We keep getting asked by cleaning contractors for a robot that disinfects rooms by itself. They look after clinics, schools and offices, and want to leave it overnight: it drives a mapped route and fills each room with a dry fog of disinfectant, hydrogen peroxide or hypochlorite. The people who fill it are cleaners, not technicians. I expect 800 a year, and I'd like each one to leave our works for about €3,500.

It should carry 12 litres, put out at least 1.2 litres an hour and run 4 hours on a charge, at 0.7 m/s or better between rooms. Keep it within 600 mm in width and length and 1 m in height, and let it turn round in a space 700 mm wide. Two people lift it into a van, so 50 kg empty at most. It meets ramps of 1 in 12 and door sills of 10 mm, full or empty, and it must never go down a staircase. It needs an emergency stop that still works with one contact stuck. If it dies on the job, they must be able to empty it without power. Customers already have our charging docks: two sprung contacts on the centre line, one above the other, 140 and 178 mm above the floor, giving 29.2 V and 8 A.

We assemble and test here, and have lathes, mills, a laser, a press brake, welding and some printers. Outside we can call on plastics and rubber moulders, foundries, forges, extruders, stampers, a spring maker, platers and painters, and a board assembler. Navigation sensors, motors and the like can be bought. Show me how it goes together and what can be serviced on site.

**Design reasoning**

**What the rooms ask of it**

Full, I reckon on 57 kg (559 N): 45 kg of robot and 12 litres. On a 5 degree ramp, just over 1 in 12, gravity takes 559 × sin 5° = 49 N and rolling about 17 N, so 66 N in all. Fog needs liquid, air and power in one place, and electronics nearby that must stay dry. That conflict shapes the layout.

**1. Two storeys with a slot between them**

The base holds wheels, battery and drive electronics. The fog module stands above it on four posts. The 27 mm slot between deck and module is the scanning plane of a 2D lidar, which sees just over 200 degrees forward before the first posts block it. A lidar on the roof would scan at 900 mm, over chairs and beds, and sit in the fog.

**2. Drive wheels in the middle, casters fore and aft**

- Turning about its own centre, the base sweeps a circle of 576 mm. With the axle 120 mm further back and one caster in front, the front corners would sweep 775 mm, too much for the 700 mm space.
- Drive wheels fixed to the frame would hang 8.4 mm in the air at the foot of a 5 degree ramp, between the two casters. So each wheel's carrier slides on two 12 mm rods, from -12 to +13 mm.
- Four springs of 2.9 N/mm, preloaded 13.5 mm, press down with 157 N. With the weight of wheels and carriers the tyres bear about 245 N. That falls to 147 N at the ramp's foot, where 66 N needs a friction of 0.45.
- The casters are rigid on the frame, so the charging strips stay at the dock's heights whatever the springs do.

**3. Hub motors, without gears**

The ramp needs 66 × 0.0825 / 2 = 2.7 Nm a wheel; the motor is rated for 6 and peaks at 18. A gear motor some 130 mm long would reach inward from the wheel at x = 150 to x = 20, through the battery, which ends at x = 75.

At full bump a wheel carries about 330 N. Its 60 mm of overhang from the rods gives 19.8 Nm, which bushes 50 mm apart on two rods take as 198 N each. Rated drive torque brings that to an estimated 250 N, against their 410 N; the peak of 18 Nm at full bump would bring some 430 N, so the driver's peak must be cut to 15 Nm, which brings some 380 N. The axle sees 330 × 39 mm = 12.9 Nm at the carrier's face, about 36 MPa on its flatted, bored section.

**4. Ultrasonic fog, fed by gravity**

- Six discs under about 40 mm of liquid make 1.5 l/h from 110 W. An air-assisted nozzle needs a compressor of some 300 W. With 75 W for the rest, four hours would take 1,500 Wh, twice my battery. That adds about 6 kg and brings the robot to 51 kg.
- The 13 litre tank stands over the chamber, so a valve and a float fill it without a pump. A tank in the base would need one.
- A fan draws filtered air from the rear door through its own duct, and drives the fog up a pipe through the tank. Six 20 mm outlets (1,885 mm²) open wider than the pipe's 40.8 mm bore (1,307 mm²). Condensate runs back down.
- Tank and chamber each end in a self-closing coupling that opens when a hose is screwed on. That empties a dead robot.
- A drip tray under the chamber leads leaks through one post to the floor.

**5. Stairs and stopping**

From 0.8 m/s at 0.5 m/s², with 50 ms of delay, it stops in 640 + 40 = 680 mm. Two sensors look down through the front window and meet the floor 770 mm ahead of the front caster. Four more watch the corners for turns and docking.

The stop button has two contacts, and each opens one of two relays in series ahead of the motor driver. Either alone cuts the drives. The driver then shorts the motor phases, which brakes the wheels. One more relay, on the second contact, cuts the fog; if that contact sticks, only the computer can. A second fog relay, in series and on the first contact, must be added.

**6. Materials and processes for 800 a year at €3,500**

| Family | Choice | Why |
|---|---|---|
| Frame plates, brackets, shelf | laser-cut steel or aluminium, bent where needed | no dies to pay for |
| White covers | injection-moulded ABS | lugs, laps and screw seats come with the shape; formed sheet would need them added by hand |
| Chamber, hood, cone, duct, head | injection-moulded PP | stands the disinfectant |
| Tank | rotationally moulded HDPE | hollow, with a passage for the pipe; cheap tool |
| Fog pipe | PP pipe, turned ends | saves a mould with a 318 mm core |
| Hubs, hub covers | gravity-cast A356, turned | 1,600 a year don't pay for a pressure die; a billet for the hub would weigh 2.7 kg |
| Posts | aluminium extrusion | cable duct and screw holes in one section |
| Axles | 42CrMo4, turned and ground | bearing seats |
| Tyres | EPDM, moulded onto the hubs | non-marking, stands both disinfectants |

Moulded walls lean for draft. Bent sheets have inside radii equal to their thickness. The screws of fan, hood, collar, drain and rear door, next to the disinfectant, are stainless 316.

The tank shelf is 3 mm aluminium. With 140 N spread over its 324 mm span, it sees 140 × 324 / 8 = 5,670 Nmm, or 17 MPa across the pipe's hole.

**7. Bought parts**

Motors, driver, casters, battery (25.6 V, 30 Ah), computer, lidar, depth camera, cliff sensors, sonars, atomiser, fan, valves, couplings, bearings and screws.

**8. Cables and hoses**

Three posts carry cables, the fourth the leak hose. Motor leads leave through the hollow axles and loop to a clip, with slack for the suspension. The stop button has a cable of its own.

**Order of assembly**

1. Floor plate with pillars, rods, corner sensors, lower cover and caster bridges.
2. Rubber stops, then the drive units, built on the bench, slide onto the rods; then cups, buffers and springs.
3. Hatch, battery and box; brackets, driver, computer and power board; middle cover.
4. Top plate with posts and sensors, which captures the springs; then the deck.
5. Module plate, drip tray, boards, chamber, hood, fan, duct and cone.
6. Shelf, tank and strap; leak test.
7. Lower housing, upper body, pipe, collar, filler, head, cap and door.
8. Casters from below, then the upper base covers.

**Service on site**

- Four screws free the rear door, for the air filter and the tank's drain.
- With head, collar and pipe off, the fog cone leaves by the door. The atomiser follows on its cable.
- Each upper base cover comes off with two screws.

**Check against the brief**

The model that follows still lacks the changes asked for above and from here on; they all hold up its release, and together they have 5 kg, 99 mm of length, 97 mm of height and 124 mm of turning circle to spend.

| Target | Verdict |
|---|---|
| 600 × 600 × 1,000 mm | met: 500 × 501 × 903 over the charging strips; casters swung aside make it about 508 long |
| Turn in 700 mm | met: 576 mm |
| 50 kg empty | 45 kg estimated; to be weighed with the changes |
| 12 litres | met: the tank holds 13 |
| 1.2 l/h | atomiser rated at 1.5; output at the cap to be tested |
| Dry fog that disinfects | 1.7 MHz makes droplets of about 3 µm; the kill in a room to be tested to EN 17272 |
| Filling by cleaners | a pull-out plug at 796 mm, and a spoken call when the tank is full; to be tried with cleaners |
| 4 hours | missed: 768 Wh / 185 W = 4.15 h with a new pack, to be tested, but an aged pack will fall short. With some 20 W to hold the wheel brakes open, a new one does too: 768 / 205 = 3.7 h. It must grow to 40 Ah: 1,024 × 0.8 / 205 = 4.0 h at 80% of its capacity, for some 2 kg. That leaves nothing over, so the 205 W is to be measured. Motor cables and casters let the pack grow only upward, by 146 / 3 = 49 mm, and the base with it |
| 0.7 m/s | missed with a bumper: the drive reaches 0.8, but against 66 N of braking and 18 N of rolling, the full robot runs on 62 × 0.7² / 2 / 84 = 0.18 m after a touch, more travel than there is room for |
| Ramp 1 in 12 | the motors have 6 Nm for the 2.7 needed; grip at its foot, a friction of 0.45, or 66 × 62 / 57 / 147 = 0.49 with 5 kg more, to be tested |
| Sill 10 mm | missed from rest with a full tank: the front caster needs about 175 × tan 48° = 195 N, a friction of 0.8. Crossing on the move to be tested. The casters need 100 mm wheels, which with 5 kg more on the frame ask (175 + 25) × tan 37° = 151 N, a friction of 0.62 to be tested, and a longer base. Their two sweeps of some 180 mm and the 185 mm battery box take 545 of the 600 mm, so the room left for skirt and bumper is to be checked |
| Stairs | 680 mm stop inside 770 mm of view; to be tested on dark floors |
| Stop with one contact stuck | met for the drives; missed for the fog until its second relay is in. Braking with shorted phases to be tested; missed on a ramp, where they can't hold 49 N against 17 N of rolling: each wheel needs a spring-applied brake with a hand release, and its place and torque are to be worked out |
| Emptying without power | met but for a tool: two couplings, the tank's behind the rear door. That door's four screws take a 2 mm key; for cleaners they must become captive hand screws |
| Peroxide and hypochlorite | the stainless atomiser and the aluminium shelf, strap and module plate to be tested in hypochlorite. Fog also enters the base by its open rear vents, so the boards there need a protective coating |
| Dock | met for height: strips at 140 and 178 mm. Their 8 A still pass a plain diode, which would run at an estimated 130 °C while charging in 45 °C air; a MOSFET circuit that acts as a diode and loses 8² × 0.005 = 0.3 W must replace it |
| €3,500 | not costed; laser-cut sheet, the cast hubs, the turned pipe and bought casters serve it. Parts, tools and assembly are to be priced, with the changes |

**Weak spots, all still open**

- There is no contact bumper; obstacles are left to the sensors. One must go round the skirt, clear of the dock, and open both stop relays; its travel and a safe speed are to be worked out.
- The battery comes out only in the workshop, with the robot drained and on its side. Whether your contractors can live with that is a question for you.
- I estimate that the rear caster lifts at 157 N of braking, empty on a level floor. Rated torque would give 2 × 6 / 0.0825 = 145 N, a thin margin, so the driver's limit on braking must come down from rated torque to 62 × 0.5 + 53 - 18 = 66 N, or 2.7 Nm a wheel, enough on a ramp with 5 kg more. After a stop, shorted phases and wheel brakes together must keep within it too; how is to be worked out. Empty on a sill the casters carry 79 N instead of 200 N, and the rear one lifts at about 157 × 79 / 200 = 62 N, below the limit. The heavier battery's 20 N raise that to 157 × 99 / 200 = 78 N, and a taller base lowers it again; to be tested.

design.py (build123d, millimetres) builds the pieces and their assembly, and ends with product, the parts list, where each made piece names the folder of its shop programs. Its other words: bodies: what moves as one, the first standing still; joins: how the copies of a body hold; joints: a tree, each at 0 in the pose drawn; flexible: thin and springy; stops: copies that meet at the end of a range; rolls: how it runs on the floor; springs: their two ends; cables: drawn only; order: each copy with the way it comes from, and how far; show: about six seconds of the product at work; along: threaded on before the wire is fixed; carries: the load of its use; yearly: how many are made in a year; spec: the ratings, loads, sizes and flows of such a product; drives: what moves each axis; tools: tool points with their payload. Part 1 of 4:

FILE: design.py
"""Indoor disinfectant fogging robot: a fog module on posts above a base with two hub wheels and two casters. It faces -y; its left side is +x."""
import functools
import math

from build123d import *


# ---- Covers. An outline is (half width, corner radius, radius of the bulged sides); depth equals width
BASE, FLANGE, HOUSING, BODY = (250, 130, 900), (235, 95, 885), (202, 82, 850), (184, 75, 830)
WALL, HOUSING_WALL = 3, 3.5
DRAFT = math.tan(math.radians(0.6))  # upright walls lean this much
BOND = 0.1  # glue line behind panes
SHUT_OFF = 4  # degrees; seams and notches lean so much where a mould's halves shut on each other
SKIRT_Z, BEVEL_Z, BASE_TOP, BEVEL_IN = 56, 266, 292, 20
LOWER_SEAM, UPPER_SEAM = (123, 114), (192, 204)  # heights in the middle and at the sides
SEAM_STEP, SEAM_R = (94, 131), 40
BAND_IN, BAND_Z, LAP = 2, 106, 4  # recess and lower edge of the middle band, and its lap under the upper cover
LAP_ROOT_R = 1  # blend behind the upper cover's lip
BAND_RIB, BAND_RIB_Y = (2, 86, 0.6, 159.5), 67  # upright ribs, as a port, end the recess on each flank
KNEE_R = 8  # blend at the foot of the bevels of base and flange
WINDOW = (172, 60, 15, 230)  # a port is (width, height, corner radius, height of its middle)
RANGE_PORT = (29, 14, 4, 280)
WINDOW_LINE = 0.7  # flank of the V groove down the middle of the window
LIGHT_PORT, LIGHT_TURN = (104, 10, 3, 246), 4.6  # two at the rear
VENT_W, VENT_Y, VENT_ROWS = 4.5, range(150, 205, 9), ((129, 14), (159, 32), (189, 14))  # upright slots in the band's corners; a row is (middle, height)
FLUTE = 0.8  # depth of the grilles that face forward; only those at the rear are open
SONAR_D, SONAR_L, SONAR_X, SONAR_Z = 18, 28, (120, -120), 150  # they watch behind the robot as it backs into its dock
STRIP, STRIP_Z, STUD_X = (66, 10, 3), (140, 178), (-25, 25)  # charging strips at the rear
PAD_Y, JACK_Z = 248, 159  # flat seat of strips and charging jack
COVER_SCREWS = [(x, y) for x in (-187, 187) for y in (-187, 187)]
SIDE_SEAM, SIDE_SCREW_Y, SIDE_SCREW_Z = 0.8, (-10, 10), 250  # the upper cover parts at the sides, and each half pulls off for service
DECK_T, DECK_IN = 3, 24
GATE_POCKET, GATE_R, GATE_ANGLES = (8, 1), 218, (90, 12, 168)  # pockets under the deck clear the gate marks of both upper covers
DECK_SCREWS = [(x, y) for x in (-150, 150) for y in (-175, 0, 175)]  # into standoffs
FLANGE_Z, FLANGE_BEVEL_Z, FLANGE_TOP, FLANGE_IN = 322, 360, 384, 14
NOTCH_Z, NOTCH_STEP, SHOULDER_R = 370, (137, 153), 5
HOUSING_TOP, SEAT_DEPTH = 544, 6
HOUSING_BLEND = 2  # radius between housing and flange
GRILLE, GRILLE_X, GRILLE_Z = (27, 2), 176.5, range(410, 487, 4)  # fine grooves in the housing's front corners
BODY_EDGE, BODY_TOP, BODY_CROWN = 793, 796, 28
KEYPAD = (172, 86, 10, 448)
KEY_ROWS, KEY_W, KEY_GAP = 3, 28, 2
KEY_X = (-69, -40, 0, 40, 69)
KEY_BAR_X, KEY_BAR_W, KEY_PROUD = (-20, 20), 7, 0.6  # a rib stands on each side of the middle column, level with the keys
KEY_PITCH = 27
KEY_Z = [KEYPAD[3] + KEY_PITCH * (row - 1) for row in range(KEY_ROWS)]
KEY_BOARD, KEY_BOARD_Y, SWITCH_H = (190, 92), -184.5, 3.1
KEY_SCREWS = [(x, KEYPAD[3] + z) for x in (-88.5, *KEY_BAR_X, 88.5) for z in (-KEY_PITCH, KEY_PITCH)]
STOP_Z, STOP_HOLE = 765, 22.5  # stop button at the rear
DOOR, DOOR_LAP, DOOR_SCREWS = (260, 122, 10, 465), 12, [(x, z) for x in (-100, 100) for z in (398, 532)]  # service opening at the rear
AIR_SLOT, AIR_PITCH, AIR_SLOTS = (40, 5), 8, 7  # air inlet in its door
COLLAR_R, COLLAR_TOP, COLLAR_CROWN, COLLAR_SCREW_R = 67, 806, 813, 38
NECK_R, FLARE_Z, FLARE_R = 46, 836, 40
CAP_R, CAP_Z, CAP_WAIST, CAP_TOP, CAP_FLAT, THIN_WALL = 102, 872, 877, 903, 52, 2.5
OUTLETS, OUTLET_D, OUTLET_R = 6, 20, 38  # in the cap's top

# ---- Frame
FLOOR_Z, FLOOR_T, PILLAR_D, PILLAR_L, TOP_T = 62, 4, 16, 200, 3
FLOOR_TOP = FLOOR_Z + FLOOR_T
TOP_Z = FLOOR_TOP + PILLAR_L
TOP_FACE = TOP_Z + TOP_T
PILLAR_EDGE, ROD_EDGE = 0.5, 0.5
EDGE_BREAK = 0.4  # on cut edges that a hand meets under the robot
ROD_SEAT, ROD_SPIGOT, LEAD_IN = 8.5, (8.48, 2.5), 0.3  # the guide rods stand with their spigots in reamed holes H7 of both plates
END_THREAD, END_HOLE = 15, 19  # M6 in the ends of pillars, rods and posts
PILLARS = [(x, y) for x in (-160, 160) for y in (-145, 145)]
POST, POST_L, POST_VOID, POST_SCREW = (65, 30, 10), 65, (30, 22, 5), 23
POSTS = [(x, y) for x in (-117.5, 117.5) for y in (-105, 105)]  # two behind the two in front
LEAK_POST, *CABLE_POSTS = POSTS[1], POSTS[0], POSTS[2], POSTS[3]  # one post carries the drip tray's hose, the others the module's cables
GROMMET_HOLE, LEAK_HOLE = 19, 24  # they pass the cables' plugs and the hose's clip
POST_SCREWS = [(x + dx, y) for x, y in POSTS for dx in (-POST_SCREW, POST_SCREW)]
# A hat is (thickness, inside span, inside height, length of a foot from the inside of its leg, width); bends have the thickness as their radius
BRIDGE, BRACKET, BATTERY_BOX = (3, 116, 22, 28, 76), (3, 190, 73, 26, 96), (1.5, 182, 147.5, 22, 144)
BRIDGE_FEET = [(x, y) for x in (-77, 77) for y in (-26, 26)]
BRACKET_FEET = [(x, y) for x in (-112, 112) for y in (-34, 34)]
BOX_FEET = [(x, y) for x in (-45, 45) for y in (-105, 105)]
BOX_LIP, BOX_PORT_Z, PLUG_WAY = (120, 30), 190, (40, 22)  # the battery's plugs pass box and floor plate with it
BATTERY, BATTERY_PAD = (150, 180, 146), (100, 60, 8)  # the pad is squeezed by a third
HATCH, HATCH_SCREWS = (190, 200, 2), [(x, y) for x in (-87, 87) for y in (-70, 70)]  # the battery stands on it, and slides out here with the drained robot laid on its side
CLIP_STANDS, CLIP_STAND_L, P_CLIP = [(100, 90), (-100, 90)], 80, (8, 1.2, 12)  # P-clip of the motor cables: bundle, band, distance to its screw
BRACKET_Y = 170
BRACKET_TOP = FLOOR_TOP + BRACKET[2] + BRACKET[0]
STACK_HOLES = [(x, y) for x in (-82, 82) for y in (-38, 38)]
DRIVER_HOLES = [(x, y) for x in (-68, 68) for y in (-25, 25)]
STACK_H, BOARD_H, BOARD_T = 45, 10, 1.6
POWER_BOARD, POWER_BOARD_HOLES, MAIN_FUSE = (176, 88), STACK_HOLES + [(0, y) for x, y in STACK_HOLES[:2]], (8, 10)
POWER_PLUGS = {"battery": (15, 28), "drive": (35, 28), "module": (-58, 36), "button": (-13, -5), "stop": (81, -22), "control": (81, 8), "computer": (-80, -24),
               "lights": (-81, -7), "strips": (-74, 27), "jack": (-26, -8)}
# Six sensors watch the floor for stairs. An aim is (x and y of the bracket's corner, degrees down, degrees outward)
FAR_AIM = (64, 204, 18, 14)  # through the window, 770 ahead of the front caster; from 0.8 m/s the robot stops in 680 at 0.5 m/s2, with 50 ms of delay
NEAR_AIM = (183, 116, 30, 20)  # under the skirt's corners, 83 beyond the leading caster and 21 outside the tyres; backing into its dock at 0.2 m/s it stops in 50
FLOOR_SENSOR, FLOOR_SENSOR_X, FLOOR_SENSOR_THREAD = (26, 14, 12), (-8, 8), 6
FLOOR_EYE, FLOOR_EYE_AT = (16, 24, 4), 37.5  # the floor plate's slot for a beam
LIDAR_Y, LIDAR_D, LIDAR_TOP = -155, 42, 320
LIDAR_SCREWS = [(x, LIDAR_Y + y) for x in (-22, 22) for y in (-22, 22)]
CAMERA_Y, CAMERA_SCREW_X = -212, (-22.5, 22.5)
# An angle is (thickness, width, foot, drop)
CAMERA_BRACKET, CAMERA_FOOT_X = (2, 76, 28, 52), (-30, 30)
SENSOR_BRACKET, SENSOR_FOOT, SENSOR_DROP = (2, 28, 22, 25), 15, 17
COVER_BRACKET, COVER_BRACKET_X, COVER_FOOT = (2, 36, 32, 26), 246.1, 24
CAMERA_FOOT_Y = CAMERA_Y + 18
RANGE_Y, RANGE_SCREW_X, IMU_SCREW_X = -219, (-17, 17), (-22, 22)
BUTTON_Y, ANTENNA_Y = 190, 110
LIGHT_SOCKET, LIGHT_SOCKET_AT, LIGHT_PLUG = (16, 14, 10), (-48, 196), (9, 14, 6)  # the lights unplug here, just inside the upper rear cover

# ---- Wheels and suspension
WHEEL_R, TYRE_W, TRACK = 82.5, 54, 370
HUB_R, HUB_BOSS_R, HUB_END, COVER_BOSS_R, COVER_END = 70, 45, 44, 48, -35  # along the axle, outward from the tyre's middle
HUB_FACE, HUB_SCREW_R, HUB_SCREWS = -22, 64, 6
ROTOR_R, ROTOR_BORE_R, ROTOR_Z, STATOR_Z = 58, 51, (-14, 16), (-12, 14)
BEARING, BEARING_Z = (17, 35, 10, 22.8), (-27, 28)  # 6003-2RS: bore, outside, width, inner ring
BEARING_SEAT = BEARING[1] - 0.02  # N7, as the outer rings turn
FLOATING_JOURNAL = BEARING[0] - 0.01  # g6: the outboard inner ring stands still under its load, and slides on the axle
SEAL = (17, 30, 7)
AXLE_END, AXLE_FLAT_END, AXLE_FLATS, AXLE_BORE = -85, -39, 14, 10
COLLAR_D, SEAT_D, SEAT_Z, STATOR_FACE, KEY, KEY_AT = 22, 20, -1, 19, (6, 14), 9  # stator's seat with its DIN 6885 key
CIRCLIP_GROOVE, CIRCLIP_Z = (19, 1.3), STATOR_FACE + 0.1  # DIN 471
SHOULDER_Z = BEARING_Z[1] - 0.2  # end float, so that the hub's screws don't load the bearings
CABLE_SLOT = (9, 15, -9)  # width, length, middle
ENCODER = (38, 54, 4)  # bore, outside, width
READER_PILOT, READER_FLAT, READER_SCREW_R = 34, 16, 22.5  # the stator centres and clocks the encoder's reader
CARRIER, CARRIER_Z, SADDLE, BELLY = (42, 124, 90), 76, (56, 50), (52, 10)  # the belly stands below the ends
ROD_D, ROD_X, ROD_Y, BUSH = 12, 125, 45, (21, 30)  # LM12UU linear ball bush: outside, length
BUSH_SEAT = BUSH[0] + 0.02  # for retaining compound
RODS = [(s * ROD_X, s * y) for s in (1, -1) for y in (-ROD_Y, ROD_Y)]
CLAMP, CLAMP_SCREWS = (40, 50, 8), [(x, y) for x in (-11, 11) for y in (-16, 16)]
CLAMP_Z = WHEEL_R - AXLE_FLATS / 2 - CLAMP[2]
DROOP, BUMP = 12, 13  # the foot of a 5 degree ramp takes 8.4 of droop, and a sill 10 of bump
STOP_T = CARRIER_Z + BELLY[1] - FLOOR_TOP - DROOP
# The tyres bear 245 N together (147 N at that ramp, 362 N on that sill), and leave the casters 200 N empty and 320 N full.
# The rear caster stays down to 157 N of braking empty and 182 N full; rated torque, to which the driver limits braking, gives 145 N
GUIDE_FLANGE, SPRING_D, SPRING_WIRE, SPRING_COILS, PRELOAD = 3, 28, 2.8, 13, 13.5  # 2.9 N/mm, which holds the full robot within 1.6 degrees of upright in turns; 40 N each
BUFFER, BUFFER_GAP = (17, 30), 10  # 22 N/mm each; they cushion what is left of the bump beyond a sill
GUIDE_Z = CARRIER_Z + CARRIER[2]
SPRING_Z = GUIDE_Z + GUIDE_FLANGE
SPRING_L = TOP_Z - GUIDE_FLANGE - SPRING_Z
GUIDE_L = (TOP_Z - GUIDE_Z - BUFFER[1] - BUFFER_GAP) / 2
CASTER_R, CASTER_WHEEL_W, CASTER_W, CASTER_BODY_W = 30, 18, 68, 18
CASTER_Y, TRAIL = 194, 22  # as far out as they can swivel inside the skirt
CASTER_WAY, CASTER_SWEEP = (100, 78, 8), 100  # opening in the floor plate; diameter kept free in the skirt's flange
CASTER_TOP = FLOOR_TOP + BRIDGE[2]
CASTER_SCREWS = [(x, y) for x in (-27, 27) for y in (-27, 27)]

# ---- Inside the fog module
PLATE_Z, PLATE_T, SHELF_T = TOP_FACE + POST_L, 4, 3
PLATE_TOP = PLATE_Z + PLATE_T
SHELF_Z = PLATE_TOP + PILLAR_L
COLUMNS = [(x, y) for x in (-162, 162) for y in (-66, 66)]
TRAY, TRAY_T, TRAY_H = (302, 176, 20), 2, 8
TRAY_ARM, TRAY_ARM_AT, LEAK_HOSE_L = (104, 140, 12), (-78, 116), 280  # the arm lies under both drains; the hose leads leaks out under the robot
CHAMBER, CHAMBER_FLANGE, CHAMBER_DRAFT = (270, 124, 15), (292, 156, 20), 1
CHAMBER_Z, STAY_L = PLATE_TOP + 10, 100
CHAMBER_FLOOR = CHAMBER_Z + WALL
RIM_Z = PLATE_TOP + STAY_L
STAYS = [(x, y) for x in (-122, 0, 122) for y in (-68.5, 68.5)]
GASKET_T, GASKET_GAP, GASKET_W, HOOD_RIM = 4, 2.7, 4.7, 10
HOOD_Z = RIM_Z + WALL + GASKET_GAP
HOOD_TOP = HOOD_Z + WALL
HOOD_MOUTH_R, CONE_GROOVE, CONE_CORD, CONE_FLANGE_R = 45.9, 87, 3, 49.5  # the cone, and then the atomiser, lift out of the hood's mouth and leave by the service door
CONE_SEAT = HOOD_TOP + HOOD_RIM
CONE_KNEE = CONE_SEAT + 12  # the full bore goes this high, and leaves the fountains room
ATOMISER, ATOMISER_GRIP, ATOMISER_LEAD = (86, 28), (24, 41), (-38, 0)  # diameter and height of its body, and of the grip in its middle
ATOMISER_CABLE = 4.5  # two cores of 0.5 mm2; it passes the hood's mouth beside the atomiser, and the M12 gland clamps 3 to 6.5
DISCS, DISC_D, DISC_RING_D, DISC_CIRCLE_R = 6, 20, 27, 28  # the discs and their retaining rings lie inside the cone's bore
ATOMISER_POST, POST_THREAD, POST_HOLE = (12, 24), 15, 19  # it centres the atomiser, and takes its M6 thumb screw
THUMB_SCREW = (30, 24, 15)  # DIN 464 M6: length, diameter and height of the head
FAN, FAN_PITCH, FAN_BORE, FAN_HUB, FAN_X = (80, 25), 71.5, 76.4, 35, -90
FAN_HOLES = [(x, y) for x in (-FAN_PITCH / 2, FAN_PITCH / 2) for y in (-FAN_PITCH / 2, FAN_PITCH / 2)]
DUCT_Z, DUCT_ROOT, DUCT_MOUTH, DUCT_END = HOOD_TOP + FAN[1], (58, 36), (64, 46), 182  # it brings the fan its air from the door, past the boards
FILTER, FILTER_Y = (DUCT_MOUTH[0] + 3, DUCT_MOUTH[1] + 3, 12), DUCT_END + 9  # the duct's mouth presses 3 into it
FILTER_Z = DUCT_Z + DUCT_MOUTH[1] / 2
FEED, LEVEL, GLAND = (98, 24), (98, -32), (58, -42)
PORT_D, HOSE, VALVE_L, BARB_L, FLUID_BORE = 13.2, (10, 14), 32, 18, 7  # G1/4 ports; hose bore and outside
FITTING_FLATS, FITTING_HEX = 19, 8
# Chamber and tank each drain through a self-closing coupling, which opens as the hose is screwed on and needs no power
DRAIN_X, DRAIN_HOSE_L, WASHER_T, WASHER_GAP = -70, 116, 1.5, 1.2
DRAIN_Z = CHAMBER_FLOOR + FLUID_BORE / 2 + 0.2  # its bore is level with the chamber's floor
DRAIN_BOSS, DRAIN_BOSS_Y, DRAIN_CORE, DRAIN_THREAD = (19, 18), 76, (11.8, 15.5), 13
DRAIN_BRACKET, DRAIN_BRACKET_Y, DRAIN_FOOT, DRAIN_FOOT_X, DRAIN_NOTCH = (2, 56, 26, 27.5), 217, 17, (-20, 20), 22  # the coupling's mouth stands just outside the housing
PIPE_D, PIPE_WALL, PIPE_Z, PIPE_TOP, SOCKET_L = 50, 4.6, 500, 818, 18
PIPE_END_D, PIPE_ENDS = 47, (SOCKET_L + 2, PIPE_TOP - BODY_TOP + 1.5)  # turned ends; the collar holds the pipe down by the upper shoulder
PIPE_GROOVE, CORD = (44, 2.8, 7), 2  # groove's diameter, width and distance from the end; O-ring's cord
TANK_Z, TANK_TOP, TANK_HALF, TANK_CORNER, TANK_EDGE, TANK_WALL = SHELF_Z + SHELF_T, 732, 146, 48, 8, 4  # holds 13 litres
TANK_PLAY, SHELF_LIP = 1.5, (200, 28)  # the tank stands between the shelf's lips and the strap's legs
TANK_PASSAGE_R, TANK_PORT_D, LOW_SENSOR, FULL_SENSOR = 30, 16, (-90, -60), (-40, -110)
TANK_STEM, TANK_SEAL_Z, OUTLET_FLANGE = 12.6, (-2, 7), 3  # the sensors are pushed into rubber seals; the outlet is spin-welded
TANK_DRAIN, TANK_DRAIN_L = (-42, 112), 15  # just inside the service door, over the drip tray
FILL, FILL_D, FILL_TOP, SLEEVE_T = (96, 96), 50, 778, 2  # in a rear corner, clear of the head
WELL_R, WELL_Z = 42, BODY_TOP - 5  # it catches what is spilt, and hides the plug
STRAP_T, ROOF_STAND_L = 2.5, 50
STRAP = (STRAP_T, 2 * (TANK_HALF + TANK_PLAY), BODY_TOP - WALL - ROOF_STAND_L - STRAP_T - TANK_Z, 22, 100)
STRAP_FEET = [(x, y) for x in (-162, 162) for y in (-30, 30)]
HOUSING_LUGS = [(x, y) for x in (-160, 160) for y in (-95, 95)]
PAD, PAD_X = (20, 80, 12), (-104, 104)
FOG_BOARD, FOG_BOARD_AT = (130, 64), (0, -146)
FOG_BOARD_HOLES = [(x, y) for x in (-60, 0, 60) for y in (-27, 27)]
FOG_PLUGS = {"supply": (57, 6), "boost": (46, 25), "full": (57, -14), "speaker": (46, -26), "feed": (31, 26), "level": (14, 26), "fan": (-14, 26), "tank": (-42, 26),
             "bus": (-57, -6), "keypad": (-24, -26)}
KEY_PLUG = (0, -14)
BOOST_AT, BOOST_SCREW_X, SPEAKER_AT, SPEAKER_SCREW_X = (30, 160), (-44, 44), (150, -165), (-32, 32)

# ---- Standard screws (head diameter, head height, key); the metric ones are bought with a locking patch
CAP_HEAD = {6: (10, 6, 5)}
FLANGE_HEAD = (13.6, 1.2)  # on the guide rods' M6 button heads
BUTTON_HEAD = {3: (5.7, 1.65, 2), 4: (7.6, 2.2, 2.5), 5: (9.5, 2.75, 3), 6: (10.5, 3.3, 4)}
SUNK_HEAD = {3: (6.72, 1.86, 2), 4: (8.96, 2.48, 2.5)}
PAN_HEAD = {3: (5.7, 2.49), 3.5: (6.6, 2.9)}
CLINCH = {3: (4.2, 6.3, 1.5), 4: (5.4, 7.9, 2), 5: (6.4, 8.7, 2)}  # self-clinching nuts: shank, body, height
CLEAR = {3: 3.4, 4: 4.5, 5: 5.5, 6: 6.6}
ON = (Align.CENTER, Align.CENTER, Align.MIN)
UNDER = (Align.CENTER, Align.CENTER, Align.MAX)


# ======== Shapes that several pieces share

def plan(outline, inset=0, z=0):
    """A rounded square with bulged sides, set in from its outline."""
    half, corner, side = (size - inset for size in outline)
    back = side - half
    centre = (math.sqrt(2 * (side - corner) ** 2 - back ** 2) - back) / 2
    a = centre * side / (side - corner)
    b = math.sqrt(side ** 2 - a ** 2) - back
    with BuildSketch(Plane.XY.offset(z)) as sketch:
        with BuildLine():
            for turn in range(0, 360, 90):
                start, knee, end = (Vector(p).rotate(Axis.Z, turn) for p in ((b, -a), (b, a), (a, b)))
                RadiusArc(start, knee, -side)
                RadiusArc(knee, end, -corner)
        make_face()
    return sketch.sketch


def drum(outline, *rows, rounds=()):
    """A solid through rows of (height, inset); rounds are (height, radius) of its rounded edges."""
    with BuildPart() as solid:
        loft([plan(outline, inset, z) for z, inset in rows], ruled=True)
        for z, radius in rounds:
            fillet(solid.edges().filter_by(lambda e: abs(e.start_point().Z - z) + abs(e.end_point().Z - z) < 0.01), radius)
    return solid.part


def tub(size, *rows, rounds=()):
    """The same for a rounded rectangle of (length, width, corner radius)."""
    with BuildPart() as solid:
        for z, inset in rows:
            with BuildSketch(Plane.XY.offset(z)):
                RectangleRounded(size[0] - 2 * inset, size[1] - 2 * inset, size[2] - inset)
        loft(ruled=True)
        for z, radius in rounds:
            fillet(solid.edges().filter_by(lambda e: abs(e.start_point().Z - z) + abs(e.end_point().Z - z) < 0.01), radius)
    return solid.part


def port(size, y, grow=0, x=0, depth=40, draft=0):
    """The prism of a port, from the plane y toward the robot's middle; draft widens it on the way."""
    width, height, radius, z = size
    with BuildPart() as solid:
        for along, more in ((y, grow), (y - math.copysign(depth, y), grow + depth * math.tan(math.radians(draft)))):
            with BuildSketch(Plane.XZ.offset(-along)):
                with Locations((x, z)):
                    RectangleRounded(width + 2 * more, height + 2 * more, radius + more)
        loft(ruled=True)
    return solid.part


def stepped(levels, steps, radius, rise=0):
    """All that lies below a line which steps from its middle level to its side level."""
    middle, side = (z + rise for z in levels)
    with BuildPart() as solid:
        with BuildSketch(Plane.XZ) as sketch:
            right = [(steps[0], middle), (steps[1], side), (400, side), (400, -100)]
            Polygon(*right[::-1], *[(-x, z) for x, z in right], align=None)
            fillet(sketch.vertices().filter_by(lambda v: abs(v.X) < 300), radius)
        extrude(amount=400, both=True)
    return solid.part


def section(points):
    """The half section of a round piece, from corners (radius, height) or (radius, height, fillet)."""
    with BuildSketch(Plane.XZ) as sketch:
        with BuildLine():
            Polyline(*[p[:2] for p in points], close=True)
        make_face()
        for r, z, radius in (p for p in points if len(p) == 3):
            fillet(sketch.vertices().sort_by_distance((r, z, 0))[0], radius)
    return sketch.sketch


def hat(size):
    """A bent sheet: a top, two legs and two feet that stand on z = 0; the span lies along x."""
    t, span, height, foot, width = size
    with BuildPart() as sheet:
        with BuildSketch(Plane.XZ):
            a = span / 2
            right = [(a, height), (a, 0), (a + foot, 0), (a + foot, t), (a + t, t), (a + t, height + t)]
            with BuildLine():
                Polyline(*right, *[(-x, z) for x, z in right[::-1]], close=True)
            make_face()
            for (x, z), radius in zip(right, (t, 2 * t, 0, 0, t, 2 * t)):
                if radius:
                    fillet(vertices().filter_by(lambda v: math.dist((abs(v.X), v.Y), (x, z)) < 0.01), radius)
        extrude(amount=width / 2, both=True)
    return sheet.part


def angle(size, foot_holes, leg_holes, lean=0):
    """A bent sheet: its foot lies under z = 0 along +y, and its leg hangs from y = 0, leaning away from the foot; the holes are sets as for holes()."""
    t, width, foot, drop = size
    knee = (t * math.tan(math.radians(45 - lean / 2)), -t, 0)
    with BuildPart() as sheet:
        with BuildSketch(Plane.YZ) as side:
            with BuildLine():
                Polyline((0, 0), (foot, 0), (foot, -t), knee, *[Vector(y, -drop).rotate(Axis.Z, -lean) for y in (t, 0)], close=True)
            make_face()
            fillet(side.vertices().sort_by_distance((0, 0, 0))[0], 2 * t)
            fillet(side.vertices().sort_by_distance(knee)[0], t)
        extrude(amount=width / 2, both=True)
        extrude(holes(*foot_holes), -t, mode=Mode.SUBTRACT)
        with BuildSketch(Plane.XZ.rotated((-lean, 0, 0))):
            add(holes(*leg_holes))
        extrude(amount=-t, mode=Mode.SUBTRACT)
    return sheet.part


def holes(*sets):
    """A sketch of round holes from sets of (diameter, centres)."""
    with BuildSketch() as sketch:
        for d, centres in sets:
            with Locations(*centres):
                Circle(d / 2)
    return sketch.sketch


def shifted(points, *origins):
    return [(x + ox, y + oy) for ox, oy in origins for x, y in points]


def row(xs, y=0):
    return [(x, y) for x in xs]


def on_rear(outline, inset, x, z, lean):
    """A place on a cover's rear wall, with its z pointing out; lean is 1 where the wall narrows upward, and -1 where it widens."""
    radius = outline[2] - inset
    return Pos(0, outline[0] - outline[2], z) * Rot(0, 0, -math.degrees(math.asin(x / radius))) * Pos(0, radius) * Rot(lean * math.degrees(math.atan(DRAFT)) - 90, 0, 0)


COLLAR_SCREWS = [(COLLAR_SCREW_R * math.cos(math.radians(a)), COLLAR_SCREW_R * math.sin(math.radians(a))) for a in range(45, 360, 90)]
FORE_AND_AFT = ((0, -CASTER_Y), (0, CASTER_Y))
BRACKETS = ((0, -BRACKET_Y), (0, BRACKET_Y))
COVER_FEET = [(s * (COVER_BRACKET_X - COVER_FOOT), y) for s in (1, -1) for y in SIDE_SCREW_Y]
DRAIN_FEET = shifted(row(DRAIN_FOOT_X), (DRAIN_X, DRAIN_BRACKET_Y - DRAIN_FOOT))
FAR_BRACKETS = [Pos(s * FAR_AIM[0], -FAR_AIM[1], TOP_Z) * Rot(0, 0, 180 + s * FAR_AIM[3]) for s in (1, -1)]
NEAR_BRACKETS = [Pos(s * NEAR_AIM[0], end * NEAR_AIM[1], FLOOR_TOP) * Rot(0, 0, 90 + end * (90 - s * NEAR_AIM[3])) * Rot(0, 180, 0) for s in (1, -1) for end in (1, -1)]
FAR_FEET, NEAR_FEET = ([tuple((place * Pos(x, SENSOR_FOOT)).position)[:2] for place in places for x in FLOOR_SENSOR_X] for places in (FAR_BRACKETS, NEAR_BRACKETS))
LIGHT_SOCKET_FEET = shifted(row(RANGE_SCREW_X), LIGHT_SOCKET_AT)


# ======== Covers of the base

def lower_skin(inset, bottom, rounds=()):
    top = LOWER_SEAM[0] + 10
    return drum(BASE, (bottom, inset + DRAFT * (LOWER_SEAM[0] - bottom)), (top, inset - DRAFT * 10), rounds=rounds)


def middle_skin(inset, bottom):
    top = UPPER_SEAM[1] + LAP
    return drum(BASE, (bottom, BAND_IN + inset + DRAFT * (top - bottom)), (top + 10, BAND_IN + inset - DRAFT * 10))


@functools.cache
def upper_skin(inset):
    """The upper cover's outside, or a surface that lies inset behind it."""
    foot, knee = UPPER_SEAM[0] - 10, BEVEL_Z - inset * 0.7
    return drum(BASE, (foot, inset - DRAFT * 10), (knee, inset + DRAFT * (knee - UPPER_SEAM[0])), (BASE_TOP - inset, BEVEL_IN + inset * 0.8))


@functools.cache
def upper_room():
    with BuildPart() as room:
        add(upper_skin(WALL))
        fillet(room.edges().group_by(Axis.Z)[-1], WALL / 2)
        fillet(room.edges().filter_by_position(Axis.Z, BEVEL_Z - WALL, BEVEL_Z), KNEE_R - WALL)
    return room.part


def base_opening(inset):
    """The opening in a cover's bottom flange, which leaves a lug at each screw."""
    with BuildSketch() as sketch:
        add(plan(BASE, inset))
        with Locations(*[Location((x, y), math.degrees(math.atan2(y, x))) * Location((15, 0)) for x, y in COVER_SCREWS]):
            SlotCenterToCenter(30, 24, mode=Mode.SUBTRACT)
    return sketch.sketch


LOWER_OPENING, MIDDLE_OPENING, UPPER_OPENING = 17, 12, 42  # insets of the flanges' inner edges


def lower_opening():
    """The flange is also cut back where the casters' wheels swing."""
    with BuildSketch() as sketch:
        add(base_opening(LOWER_OPENING))
        add(holes((CASTER_SWEEP, FORE_AND_AFT)))
    return sketch.sketch


def make_lower_cover():
    with BuildPart() as cover:
        add(lower_skin(0, SKIRT_Z, rounds=[(SKIRT_Z, 3)]))
        add(lower_skin(WALL, SKIRT_Z + WALL, rounds=[(SKIRT_Z + WALL, 1)]), mode=Mode.SUBTRACT)
        add(lower_skin(BAND_IN + 0.3, BAND_Z - 1), mode=Mode.SUBTRACT)  # rebate for the middle band
        add(stepped(LOWER_SEAM, SEAM_STEP, SEAM_R), mode=Mode.INTERSECT)
        extrude(lower_opening(), FLOOR_Z, mode=Mode.SUBTRACT)
        with Locations(*[(x, y, SKIRT_Z) for x, y in COVER_SCREWS]):  # cups that hide the screw heads
            Cone(8.3, 8, FLOOR_Z - SKIRT_Z, align=ON)
            Cone(5.1, 5, WALL, align=ON, mode=Mode.SUBTRACT)
            Cylinder(CLEAR[4] / 2, 10, align=ON, mode=Mode.SUBTRACT)
    return cover.part


PAD_PORT = (STRIP[0] + 6, STRIP_Z[1] - STRIP_Z[0] + STRIP[1] + 6, 4, JACK_Z)


SONARS = [on_rear(BASE, BAND_IN + DRAFT * (UPPER_SEAM[1] + LAP - SONAR_Z), x, SONAR_Z, -1) for x in SONAR_X]


def corner_vents(end):
    """The slots of both corners at the front (-1) or the rear (1), drawn along x."""
    with BuildPart() as slots:
        with BuildSketch(Plane.YZ):
            for z, height in VENT_ROWS:
                with Locations(*[(end * y, z) for y in VENT_Y]):
                    Rectangle(VENT_W, height)
        extrude(amount=BASE[0], both=True)
        if end < 0:
            add(middle_skin(FLUTE, BAND_Z), mode=Mode.SUBTRACT)
    return slots.part


def band_ribs():
    with BuildPart() as ribs:
        with PolarLocations(0, 2, 90):
            add([port(BAND_RIB, BASE[0], x=x, depth=8, draft=2) for x in (-BAND_RIB_Y, BAND_RIB_Y)])
        add(middle_skin(-BAND_IN, BAND_Z), mode=Mode.INTERSECT)
    return ribs.part


def middle_moulding():
    with BuildPart() as cover:
        add(middle_skin(0, BAND_Z))
        add(band_ribs())
        add(port(PAD_PORT, PAD_Y, depth=3, draft=10))
        add(middle_skin(WALL, BAND_Z + WALL), mode=Mode.SUBTRACT)
        add(stepped(UPPER_SEAM, SEAM_STEP, SEAM_R, LAP), mode=Mode.INTERSECT)
        extrude(base_opening(MIDDLE_OPENING), BAND_Z + WALL, mode=Mode.SUBTRACT)
        extrude(holes((CLEAR[4], COVER_SCREWS)), BAND_Z + WALL, mode=Mode.SUBTRACT)
        add([corner_vents(-1), corner_vents(1)], mode=Mode.SUBTRACT)
        with BuildSketch(Plane.XZ.offset(-BASE[0])):
            add(holes((CLEAR[3], [(x, z) for x in STUD_X for z in STRIP_Z]), (8.2, [(0, JACK_Z)])))
        extrude(amount=25, mode=Mode.SUBTRACT)
    return cover.part


def make_middle_cover():
    with BuildPart() as cover:
        add(middle_moulding())
        with Locations(*SONARS):
            Cylinder(SONAR_D / 2 + 0.25, 4 * WALL, mode=Mode.SUBTRACT)
    return cover.part


LIGHT_X = (BASE[2] - WALL / 2) * math.sin(math.radians(LIGHT_TURN))


def upper_rebate():
    inside = upper_skin(WALL)
    with BuildPart() as rebate:
        add(upper_skin(BAND_IN - 0.5))
        add(stepped(UPPER_SEAM, SEAM_STEP, SEAM_R, LAP + 0.5), mode=Mode.INTERSECT)
        roof = rebate.edges().filter_by(lambda e: min(e.start_point().Z, e.end_point().Z) > UPPER_SEAM[0])
        fillet(roof.filter_by(lambda e: not inside.is_inside(e @ 0.5)), LAP_ROOT_R)
    return rebate.part


def beyond_seam(side):
    """What lies beyond the side seam of the front (-1) or the rear (1) half; the seam leans, to give both moulds their shut-off."""
    with BuildPart() as solid:
        with Locations(Location((0, side * SIDE_SEAM / 2, SIDE_SCREW_Z), (SHUT_OFF, 0, 0))):
            Box(700, 400, 400, align=(Align.CENTER, Align.MAX if side > 0 else Align.MIN, Align.CENTER))
    return solid.part


def upper_moulding(side):
    if side < 0:
        ports = [port(size, -BASE[0] - 2, grow=0.6, draft=-1, depth=30) for size in (WINDOW, RANGE_PORT)]
    else:
        ports = [port(LIGHT_PORT, BASE[0] + 2, grow=0.6, x=x, draft=-1, depth=25) for x in (-LIGHT_X, LIGHT_X)]
    with BuildPart() as cover:
        add(upper_skin(0))
        fillet(cover.edges().group_by(Axis.Z)[-1], 3)
        fillet(cover.edges().filter_by_position(Axis.Z, BEVEL_Z - 0.1, BEVEL_Z + 0.1), KNEE_R)
        add(upper_room(), mode=Mode.SUBTRACT)
        add(upper_rebate(), mode=Mode.SUBTRACT)
        add(stepped(UPPER_SEAM, SEAM_STEP, SEAM_R), mode=Mode.SUBTRACT)
        extrude(plan(BASE, UPPER_OPENING), BASE_TOP, mode=Mode.SUBTRACT)
        add(beyond_seam(side), mode=Mode.SUBTRACT)
        add(ports, mode=Mode.SUBTRACT)
    return cover.part


SIDE_SCREW_X = BASE[0] - DRAFT * (SIDE_SCREW_Z - UPPER_SEAM[0])


def side_screws(side):
    return [Location((s * SIDE_SCREW_X, SIDE_SCREW_Y[side > 0], SIDE_SCREW_Z), (0, s * 90, 0)) for s in (1, -1)]


def upper_half(side):
    with BuildPart() as cover:
        add(upper_moulding(side))
        with Locations(*side_screws(side)):
            CounterSinkHole(CLEAR[3] / 2, SUNK_HEAD[3][0] / 2, 2 * WALL, counter_sink_angle=90)
    return cover.part


def make_upper_front_cover():
    return upper_half(-1)


def make_upper_rear_cover():
    return upper_half(1)


PANE_FLANGE = 1.6


def pane(skin, size, y, lap, wall=WALL):
    """A plug that lies flush in a port, with a flange that is bonded behind the wall."""
    with BuildPart() as flange:
        add(port(size, y, grow=lap))
        add(skin(wall + BOND), mode=Mode.INTERSECT)
    with BuildPart() as plug:
        add(port(size, y, grow=-0.25, draft=1))
        add(skin(0), mode=Mode.INTERSECT)
        add(flange.part)
        add(skin(wall + BOND + PANE_FLANGE), mode=Mode.SUBTRACT)
    return plug.part


def make_sensor_window():
    face = DRAFT * (WINDOW[3] - UPPER_SEAM[0]) - BASE[0]
    with BuildPart() as window:
        add(pane(upper_skin, WINDOW, -BASE[0] - 2, 3))
        with Locations(Location((0, face, WINDOW[3]), (-math.degrees(math.atan(DRAFT)), 0, 45))):
            Box(WINDOW_LINE, WINDOW_LINE, WINDOW[1] + 2, mode=Mode.SUBTRACT)
    return window.part


def make_range_window():
    with BuildPart() as window:
        add(pane(upper_skin, RANGE_PORT, -BASE[0] + 2, 2))
        split(bisect_by=Plane.XY.offset(BASE_TOP - WALL - PANE_FLANGE - 0.2), keep=Keep.BOTTOM)  # no flange under the cover's top
    return window.part


def make_light_strip():
    return pane(upper_skin, LIGHT_PORT, BASE[0] + 2, 3)


def make_led_tape():
    with BuildPart() as tape:
        add(port((LIGHT_PORT[0] - 4, 8, 1, LIGHT_PORT[3]), BASE[0]))
        add(upper_skin(WALL + 2 * BOND + PANE_FLANGE), mode=Mode.INTERSECT)
        add(upper_skin(WALL + 2 * BOND + PANE_FLANGE + 2), mode=Mode.SUBTRACT)
    return tape.part


def make_charging_strip():
    with BuildPart() as strip:
        with BuildSketch():
            RectangleRounded(STRIP[0], STRIP[1], 2)
            add(holes((3, row(STUD_X))), mode=Mode.SUBTRACT)  # for self-clinching studs
        extrude(amount=-STRIP[2])
    return strip.part


GATE_MARKS = [(GATE_R * math.cos(math.radians(a)), side * GATE_R * math.sin(math.radians(a))) for side in (-1, 1) for a in GATE_ANGLES]


def make_deck():
    with BuildPart() as deck:
        with BuildSketch():
            add(plan(BASE, DECK_IN))
            with Locations(*POSTS):
                RectangleRounded(POST[0] + 1.2, POST[1] + 1.2, POST[2] + 0.6, mode=Mode.SUBTRACT)
            add(holes((LIDAR_D + 6, [(0, LIDAR_Y)]), (19.2, [(0, BUTTON_Y)])), mode=Mode.SUBTRACT)
        extrude(amount=-DECK_T)
        with Locations(*DECK_SCREWS):
            CounterSinkHole(CLEAR[3] / 2, SUNK_HEAD[3][0] / 2, counter_sink_angle=90)
        with Locations(*[(x, y, -DECK_T) for x, y in GATE_MARKS]):
            Cylinder(GATE_POCKET[0] / 2, GATE_POCKET[1], align=ON, mode=Mode.SUBTRACT)
    return deck.part


# ======== Covers of the fog module

@functools.cache
def housing_skin(inset):
    foot, top = FLANGE_BEVEL_Z, HOUSING_TOP - min(inset, WALL)
    return drum(HOUSING, (foot, inset), (top, inset + DRAFT * (top - foot)), rounds=[(top, max(4 - inset, 1))])


def flange_skin(inset):
    """The flange with the notch that runs between its two shoulders; inside, the notch's corners are rounded too."""
    knee, top = FLANGE_BEVEL_Z - inset / 2, FLANGE_TOP - inset
    rounds = [(knee, KNEE_R - inset)] if inset else [(top, SHOULDER_R), (knee, KNEE_R)]
    with BuildPart() as solid:
        add(drum(FLANGE, (FLANGE_Z, inset), (knee, inset + DRAFT * (knee - FLANGE_Z)), (top, FLANGE_IN + inset * 0.7), rounds=rounds))
        slope = (FLANGE_TOP - NOTCH_Z) / (NOTCH_STEP[1] - NOTCH_STEP[0])
        steps = (NOTCH_STEP[0] + inset / 2, NOTCH_STEP[1] + inset / 2 + 10)
        add(stepped((NOTCH_Z, FLANGE_TOP + 10 * slope), steps, 12 + inset, -inset), mode=Mode.INTERSECT)
        if inset:
            fillet(solid.edges().filter_by(Axis.Y).group_by(Axis.Z)[-1], SHOULDER_R)
            fillet(solid.edges().filter_by_position(Axis.Z, NOTCH_Z - inset - 1, FLANGE_TOP).filter_by(Axis.Y, reverse=True), SHOULDER_R - inset)
    return solid.part


def seat_ring(grow):
    """The groove in which the upper body stands, or the rib under it."""
    z = HOUSING_TOP - SEAT_DEPTH - grow
    with BuildPart() as ring:
        add(drum(BODY, (z, -0.3 - grow), (HOUSING_TOP, -0.6 - grow)))
        add(drum(BODY, (z, WALL + 0.3 + grow), (HOUSING_TOP, WALL + 0.6 + grow)), mode=Mode.SUBTRACT)
    return ring.part


def flanged_skin(inset):
    """Housing and flange as one: blended where they meet, and chamfered behind that to keep the wall even."""
    wall = housing_skin(inset)
    with BuildPart() as solid:
        add([flange_skin(inset), wall])
        low = solid.edges().filter_by_position(Axis.Z, NOTCH_Z - inset - 1, FLANGE_TOP + 1)
        root = low.filter_by(lambda e: wall.is_inside(e @ 0.5, 0.01))
        if inset:
            chamfer(root, HOUSING_BLEND)
        else:
            fillet(root, HOUSING_BLEND)
    return solid.part


@functools.cache
def housing_room():
    rib = seat_ring(WALL)
    with BuildPart() as room:
        add(flanged_skin(HOUSING_WALL))
        add(rib, mode=Mode.SUBTRACT)
        fillet(room.edges().group_by(Axis.Z, tol_digits=2)[-1].filter_by(lambda e: rib.is_inside(e @ 0.5, 0.01)), WALL / 2)
    return room.part


HOUSING_OPENING, INSERT = 10, (4, 4)  # inset of the opening under the upper body; M3 heat-set insert


def housing_opening():
    """It passes tank and strap, and leaves four lugs that are screwed to the shelf."""
    with BuildSketch(Plane.XY.offset(HOUSING_TOP)) as sketch:
        add(plan(BODY, HOUSING_OPENING))
        with Locations(*[(x + math.copysign(15, x), y) for x, y in HOUSING_LUGS]):
            SlotCenterToCenter(30, 20, mode=Mode.SUBTRACT)
    return sketch.sketch


def drain_notch():
    """It is open below, so that the housing lifts off over the drain coupling."""
    flank = Vector(DRAIN_NOTCH / 2, 0).rotate(Axis.Z, SHUT_OFF)
    foot = flank.X + (DRAIN_Z + flank.Y - FLANGE_Z) * math.tan(math.radians(SHUT_OFF))
    left, right = ([(DRAIN_X + s * flank.X, DRAIN_Z + flank.Y), (DRAIN_X + s * foot, FLANGE_Z)] for s in (-1, 1))
    with BuildPart() as notch:
        with BuildSketch(Plane.XZ.offset(-FLANGE[0] - 5)):
            with BuildLine():
                Polyline(*left, *right[::-1])
                ThreePointArc(right[0], (DRAIN_X, DRAIN_Z + DRAIN_NOTCH / 2), left[0])
            make_face()
        extrude(amount=20)
    return notch.part


DOOR_INSERTS = [on_rear(HOUSING, DRAFT * (z - FLANGE_BEVEL_Z), x, z, 1) for x, z in DOOR_SCREWS]
DOOR_HEADS = [place * Pos(0, 0, WALL) for place in DOOR_INSERTS]


def keypad_port():
    return port(KEYPAD, -HOUSING[0] - 2, grow=0.5, draft=-1, depth=20)


def housing_moulding():
    with BuildPart() as grilles:
        with BuildSketch(Plane.XZ):
            with Locations(*[(x, z) for x in (-GRILLE_X, GRILLE_X) for z in GRILLE_Z]):
                Rectangle(*GRILLE)
        extrude(amount=HOUSING[0])
        add(housing_skin(FLUTE), mode=Mode.SUBTRACT)
    with BuildPart() as housing:
        add(flanged_skin(0))
        add(housing_room(), mode=Mode.SUBTRACT)
        add(seat_ring(0), mode=Mode.SUBTRACT)
        extrude(housing_opening(), -WALL, mode=Mode.SUBTRACT)
        with Locations(*[(x, y, HOUSING_TOP) for x, y in HOUSING_LUGS]):
            Hole(CLEAR[4] / 2, WALL)
        add([keypad_port(), port(DOOR, HOUSING[0] + 2, grow=0.3, draft=-1, depth=20), drain_notch(), grilles.part], mode=Mode.SUBTRACT)
    return housing.part


def make_lower_housing():
    with BuildPart() as housing:
        add(housing_moulding())
        with Locations(*DOOR_INSERTS):
            Cylinder(INSERT[0] / 2, 3 * HOUSING_WALL, mode=Mode.SUBTRACT)
    return housing.part


DOOR_RIB, AIR_X = 1.8, [FAN_X + AIR_PITCH * (k - AIR_SLOTS // 2) for k in range(AIR_SLOTS)]


def door_moulding():
    """It laps the housing; a rim places it in the opening, and a ribbed pocket holds the air filter."""
    y, pocket = HOUSING[0] + WALL + 1, (FILTER[0], FILTER[1], 2, FILTER_Z)
    depth = y - FILTER_Y + FILTER[2] + 1
    with BuildPart() as ribs:
        add(port(DOOR, y, grow=-0.2, depth=25, draft=-0.6))
        add(port(DOOR, y, grow=-0.6 - DOOR_RIB, depth=25, draft=0.6), mode=Mode.SUBTRACT)
        add(housing_skin(WALL), mode=Mode.SUBTRACT)
        add(port(pocket, y, grow=DOOR_RIB + 0.2, x=FAN_X, depth=depth, draft=-0.6))
        add(port(pocket, y, grow=-0.3, x=FAN_X, depth=depth, draft=0.6), mode=Mode.SUBTRACT)
        for x in (-1.5, 1.5):
            add(port((DOOR_RIB, FILTER[1] + 1.5, 0.4, FILTER_Z), y, x=FAN_X + x * AIR_PITCH, depth=y - FILTER_Y, draft=-0.6))
        add(housing_skin(-WALL / 2), mode=Mode.INTERSECT)
    with BuildPart() as door:
        add(port(DOOR, y, grow=DOOR_LAP, depth=30))
        add(housing_skin(-WALL), mode=Mode.INTERSECT)
        add(housing_skin(0), mode=Mode.SUBTRACT)
        add(ribs.part)
        with BuildSketch(Plane.XZ.offset(-y)):
            with Locations(*row(AIR_X, FILTER_Z)):
                SlotOverall(*AIR_SLOT, rotation=90)
        extrude(amount=y - FILTER_Y + 2, mode=Mode.SUBTRACT)
    return door.part


def make_service_door():
    with BuildPart() as door:
        add(door_moulding())
        with Locations(*DOOR_HEADS):
            CounterSinkHole(CLEAR[3] / 2, SUNK_HEAD[3][0] / 2, 2 * WALL, counter_sink_angle=90)
    return door.part


def make_fan_filter():
    with BuildPart() as pad:
        with BuildSketch():
            RectangleRounded(FILTER[0], FILTER[1], 2)
        extrude(amount=-FILTER[2])
    return pad.part


KEY_GROUPS = [(sum(xs) / len(xs), xs[-1] - xs[0] + KEY_W) for xs in (KEY_X[:2], KEY_X[2:3], KEY_X[3:])]
MAT_IN, MAT_T, KEY_PLAY, PIP_GAP = HOUSING_WALL + BOND + PANE_FLANGE + 0.05, 1.5, 0.4, 0.5
BEZEL_ROOT_R, MAT_HOLE = PANE_FLANGE / 2, 7.6  # blends at the bezel's plug and bosses, which the mat's holes clear
KEY_PILOTS = [(x, z, 7 if abs(x) > KEY_X[-1] else 13.5) for x, z in KEY_SCREWS]  # with their depths


def key_field(grow):
    """The three openings of the bezel."""
    with BuildPart() as field:
        for x, width in KEY_GROUPS:
            add(port((width, KEY_ROWS * KEY_PITCH - KEY_GAP, 1.5, KEYPAD[3]), -HOUSING[0] - 2, grow=grow, x=x, depth=20, draft=1))
        add(port((KEYPAD[0] - 6, KEYPAD[1] - 6, KEYPAD[2] - 3, KEYPAD[3]), -HOUSING[0] - 3, grow=grow - 0.1, depth=22, draft=1), mode=Mode.INTERSECT)
    return field.part

def make_keypad_bezel():
    with BuildPart() as bosses:
        with Locations(*[Location((x, KEY_BOARD_Y, z), (90, 0, 0)) for x, z in KEY_SCREWS]):
            Cone(3, 3.2, 16, align=ON)
        add(housing_skin(HOUSING_WALL + 0.6), mode=Mode.INTERSECT)
    with BuildPart() as ribs:
        add([port((KEY_BAR_W, KEYPAD[1] - 2, 1, KEYPAD[3]), -HOUSING[0] - 1, x=x, depth=4, draft=5) for x in KEY_BAR_X])
        add(housing_skin(-KEY_PROUD), mode=Mode.INTERSECT)
    with BuildPart() as bezel:
        add(pane(housing_skin, KEYPAD, -HOUSING[0] - 2, 7, HOUSING_WALL))
        flange = bezel.faces().filter_by(lambda face: face.inner_wires())[0]
        fillet(flange.inner_wires()[0].edges(), BEZEL_ROOT_R)
        add(ribs.part)
        add(key_field(KEY_PLAY), mode=Mode.SUBTRACT)
        add(bosses.part)
        feet = bezel.edges(Select.NEW).filter_by(lambda e: abs(e.start_point().Y - e.end_point().Y) < 1)
        fillet(feet, BEZEL_ROOT_R)
        for x, z, depth in KEY_PILOTS:
            with Locations(Location((x, KEY_BOARD_Y, z), (90, 0, 0))):
                Cone(1.24, 1.14, depth, align=ON, mode=Mode.SUBTRACT)
    return bezel.part


def make_key_mat():
    with BuildPart() as keys:
        add(key_field(0))
        add(housing_skin(-KEY_PROUD), mode=Mode.INTERSECT)
        with BuildSketch(Plane.XZ):
            with Locations(*[(0, z + KEY_PITCH / 2) for z in KEY_Z[:-1]]):
                Rectangle(KEYPAD[0], KEY_GAP)
            with Locations(*[(x, KEYPAD[3]) for x, width in KEY_GROUPS if width > KEY_W]):
                Rectangle(KEY_GAP, KEYPAD[1])
        extrude(amount=BASE[0], mode=Mode.SUBTRACT)
    with BuildPart() as backing:
        with Locations(*[Location((x, KEY_BOARD_Y - SWITCH_H - PIP_GAP, z), (90, 0, 0)) for x in KEY_X for z in KEY_Z]):
            Cylinder(2.5, 12, align=ON)  # pips over the switches
        with Locations(*[Location((x, KEY_BOARD_Y, KEYPAD[3] + z), (90, 0, 0)) for x in KEY_X for z in (-42, 42)]):
            Cylinder(2, 14, align=ON)  # feet on the board
        add(housing_skin(MAT_IN + MAT_T / 2), mode=Mode.INTERSECT)
    with BuildPart() as mat:
        add(port(KEYPAD, -HOUSING[0], grow=2, depth=20))
        add(housing_skin(MAT_IN), mode=Mode.INTERSECT)
        add(keys.part)
        add(housing_skin(MAT_IN + MAT_T), mode=Mode.SUBTRACT)
        add(backing.part)
        with BuildSketch(Plane.XZ):
            add(holes((MAT_HOLE, KEY_SCREWS)))
        extrude(amount=BASE[0], mode=Mode.SUBTRACT)
    return mat.part


BODY_Z = HOUSING_TOP - SEAT_DEPTH


def body_skin(inset):
    edge = BODY_EDGE - inset
    return drum(BODY, (BODY_Z, inset), (edge, inset + DRAFT * (edge - BODY_Z)), (BODY_TOP - inset, BODY_CROWN), rounds=[(edge, 6 - inset)])


BODY_HOLES = ((PIPE_D + 10, [(0, 0)]), (FILL_D, [FILL]), (CLEAR[4], COLLAR_SCREWS))


def well(grow):
    """The filler's well, or the wall round it."""
    with BuildPart() as solid:
        revolve(section([(0, WELL_Z - grow), (WELL_R + grow - 1, WELL_Z - grow, 1.5 + grow), (WELL_R + grow, BODY_TOP), (0, BODY_TOP)]), Axis.Z)
    return Pos(*FILL) * solid.part


def body_moulding():
    with BuildPart() as body:
        add(body_skin(0))
        add(body_skin(WALL) - well(WALL), mode=Mode.SUBTRACT)
        add(well(0), mode=Mode.SUBTRACT)
        extrude(holes(*BODY_HOLES), BODY_TOP, mode=Mode.SUBTRACT)
    return body.part


STOP = on_rear(BODY, DRAFT * (STOP_Z - BODY_Z), 0, STOP_Z, 1)


def make_upper_body():
    with BuildPart() as body:
        add(body_moulding())
        with Locations(STOP):
            Cylinder(STOP_HOLE / 2, 4 * WALL, mode=Mode.SUBTRACT)
    return body.part


SOCKET_R, THROAT_R = PIPE_END_D / 2 + 0.1, PIPE_D / 2 - PIPE_WALL


def make_collar():
    w, inner, bore = THIN_WALL, NECK_R + 0.3, SOCKET_R + 0.2
    with BuildPart() as collar:
        revolve(section([(bore, BODY_TOP), (inner + w - 0.3, BODY_TOP), (inner + w, COLLAR_CROWN - w - 1), (COLLAR_R - w - 0.3, COLLAR_TOP - w + 0.7, 3.5), (COLLAR_R - w, BODY_TOP),
                         (COLLAR_R, BODY_TOP), (COLLAR_R - 0.3, COLLAR_TOP, 6), (inner, COLLAR_CROWN), (inner - 0.3, BODY_TOP + w), (bore, BODY_TOP + w)]), Axis.Z)
        extrude(holes((CLEAR[4], COLLAR_SCREWS)), COLLAR_TOP, mode=Mode.SUBTRACT)
    return collar.part


SPIGOT_R, BEAD, LEDGE_Z, BEAD_Z = CAP_R - THIN_WALL - 0.6, 0.7, CAP_Z + 3.2, CAP_Z + 3.7  # the cap snaps under a ledge on the head's rim
RAMP, NECK_FOOT, NECK_FLOOR = 1.2, BODY_TOP + 7, PIPE_TOP + 6  # both catches slope at 37 degrees, so that the cap strips off its core and off the head
DRIP_R, DRIP_Z, PRY_NOTCH = 88, 881, (14, 10, 1.2)


def make_head():
    w, foot = THIN_WALL, PIPE_TOP - SOCKET_L
    under = [(SOCKET_R + w - 0.2, foot), (SOCKET_R + w + 0.2, PIPE_TOP), (NECK_R - w - 0.6, NECK_FLOOR - w), (NECK_R - w - 0.3, NECK_FOOT)]
    outside = [(NECK_R - 0.6, NECK_FOOT), (NECK_R, FLARE_Z, FLARE_R), (CAP_R - 1.5, CAP_Z - 1), (CAP_R - 1.5, CAP_Z)]
    rim = [(SPIGOT_R - 0.2, CAP_Z), (SPIGOT_R - 0.2, LEDGE_Z - RAMP), (SPIGOT_R + BEAD, LEDGE_Z), (SPIGOT_R + BEAD, BEAD_Z), (SPIGOT_R - 0.6, CAP_Z + 6), (SPIGOT_R - 2, CAP_Z + 6), (SPIGOT_R - 2.3, CAP_Z - 0.5)]
    inside = [(NECK_R - w, FLARE_Z + 1.4, FLARE_R + w), (NECK_R - w + 0.4, NECK_FOOT)]
    floor = [(NECK_R - 1, NECK_FLOOR + 0.5), (THROAT_R, PIPE_TOP + w - 0.5), (THROAT_R, PIPE_TOP)]
    socket = [(SOCKET_R - 0.05, PIPE_TOP), (SOCKET_R + 0.1, foot + 1.5), (SOCKET_R + 0.9, foot)]
    with BuildPart() as head:
        revolve(section(outside + rim + inside), Axis.Z)
        revolve(section(under + [(NECK_R - 1, NECK_FOOT)] + floor + socket), Axis.Z)
    return head.part


def make_cap():
    w, waist = THIN_WALL, CAP_WAIST
    with BuildPart() as cap:
        with BuildSketch(Plane.XZ):
            with BuildLine():
                for inset in (0, w):
                    EllipticalCenterArc((CAP_FLAT, waist), CAP_R - 0.1 - CAP_FLAT - inset, CAP_TOP - waist - inset, 0, arc_size=90)
                Polyline((CAP_FLAT, CAP_TOP), (0, CAP_TOP), (0, CAP_TOP - w), (CAP_FLAT, CAP_TOP - w))
                Polyline((CAP_R - 0.1, waist), (CAP_R, CAP_Z), (SPIGOT_R + 0.7, CAP_Z), (SPIGOT_R, CAP_Z + 1.5), (SPIGOT_R, LEDGE_Z - RAMP + 0.15),
                         (SPIGOT_R + BEAD + 0.15, LEDGE_Z + 0.1), (SPIGOT_R + BEAD + 0.15, BEAD_Z + 0.2), (CAP_R - 0.1 - w, waist))
            make_face()
        revolve(axis=Axis.Z)
        revolve(section([(DRIP_R, DRIP_Z), (DRIP_R + 1.2, DRIP_Z), (DRIP_R + 1.4, DRIP_Z + 12), (DRIP_R - 0.2, DRIP_Z + 12)]), Axis.Z)  # condensate drips from this ring into the funnel, inside the seam
        with Locations((0, CAP_R, CAP_Z)):
            Box(*PRY_NOTCH, align=ON, mode=Mode.SUBTRACT)  # a coin prises the cap off here
        with Locations((0, 0, CAP_TOP)):
            with PolarLocations(OUTLET_R, OUTLETS):
                Hole(OUTLET_D / 2, 5)
    return cap.part


SLEEVE_R, SLEEVE_TOP, SLEEVE_FOOT = FILL_D / 2 + 0.3, WELL_Z + SLEEVE_T, FILL_TOP - 12


def make_filler_sleeve():
    """It snaps into the well's floor and slides in the tank's neck, so that the tank may come out 8 mm higher or lower."""
    r, barb = SLEEVE_R, WELL_Z - WALL - 0.3
    with BuildPart() as sleeve:
        revolve(section([(r - SLEEVE_T, SLEEVE_TOP, 1), (r + 6, SLEEVE_TOP, 1), (r + 6, WELL_Z), (r, WELL_Z), (r, barb), (r + 0.6, barb - 0.3), (r, barb - 3), (r, SLEEVE_FOOT + 3),
                         (r - 1, SLEEVE_FOOT), (r - SLEEVE_T, SLEEVE_FOOT)]), Axis.Z)
    return sleeve.part


def make_fill_plug():
    r, foot = SLEEVE_R - SLEEVE_T + 0.3, SLEEVE_TOP - 14
    with BuildPart() as plug:
        revolve(section([(1, BODY_TOP), (r + 5, BODY_TOP, 1.5), (r + 5, SLEEVE_TOP), (r, SLEEVE_TOP), (r, foot + 3), (r - 1.5, foot), (r - 2.8, foot), (r - 3.2, SLEEVE_TOP), (1, SLEEVE_TOP)]), Axis.Z)  # the middle hole vents the tank
        with Locations((0, r + 6, SLEEVE_TOP)):
            Box(16, 14, BODY_TOP - SLEEVE_TOP, align=ON)  # pull tab
    return plug.part


# ======== Frame

FLOOR_THREADS = shifted(BRACKET_FEET, *BRACKETS) + BOX_FEET + HATCH_SCREWS + CLIP_STANDS
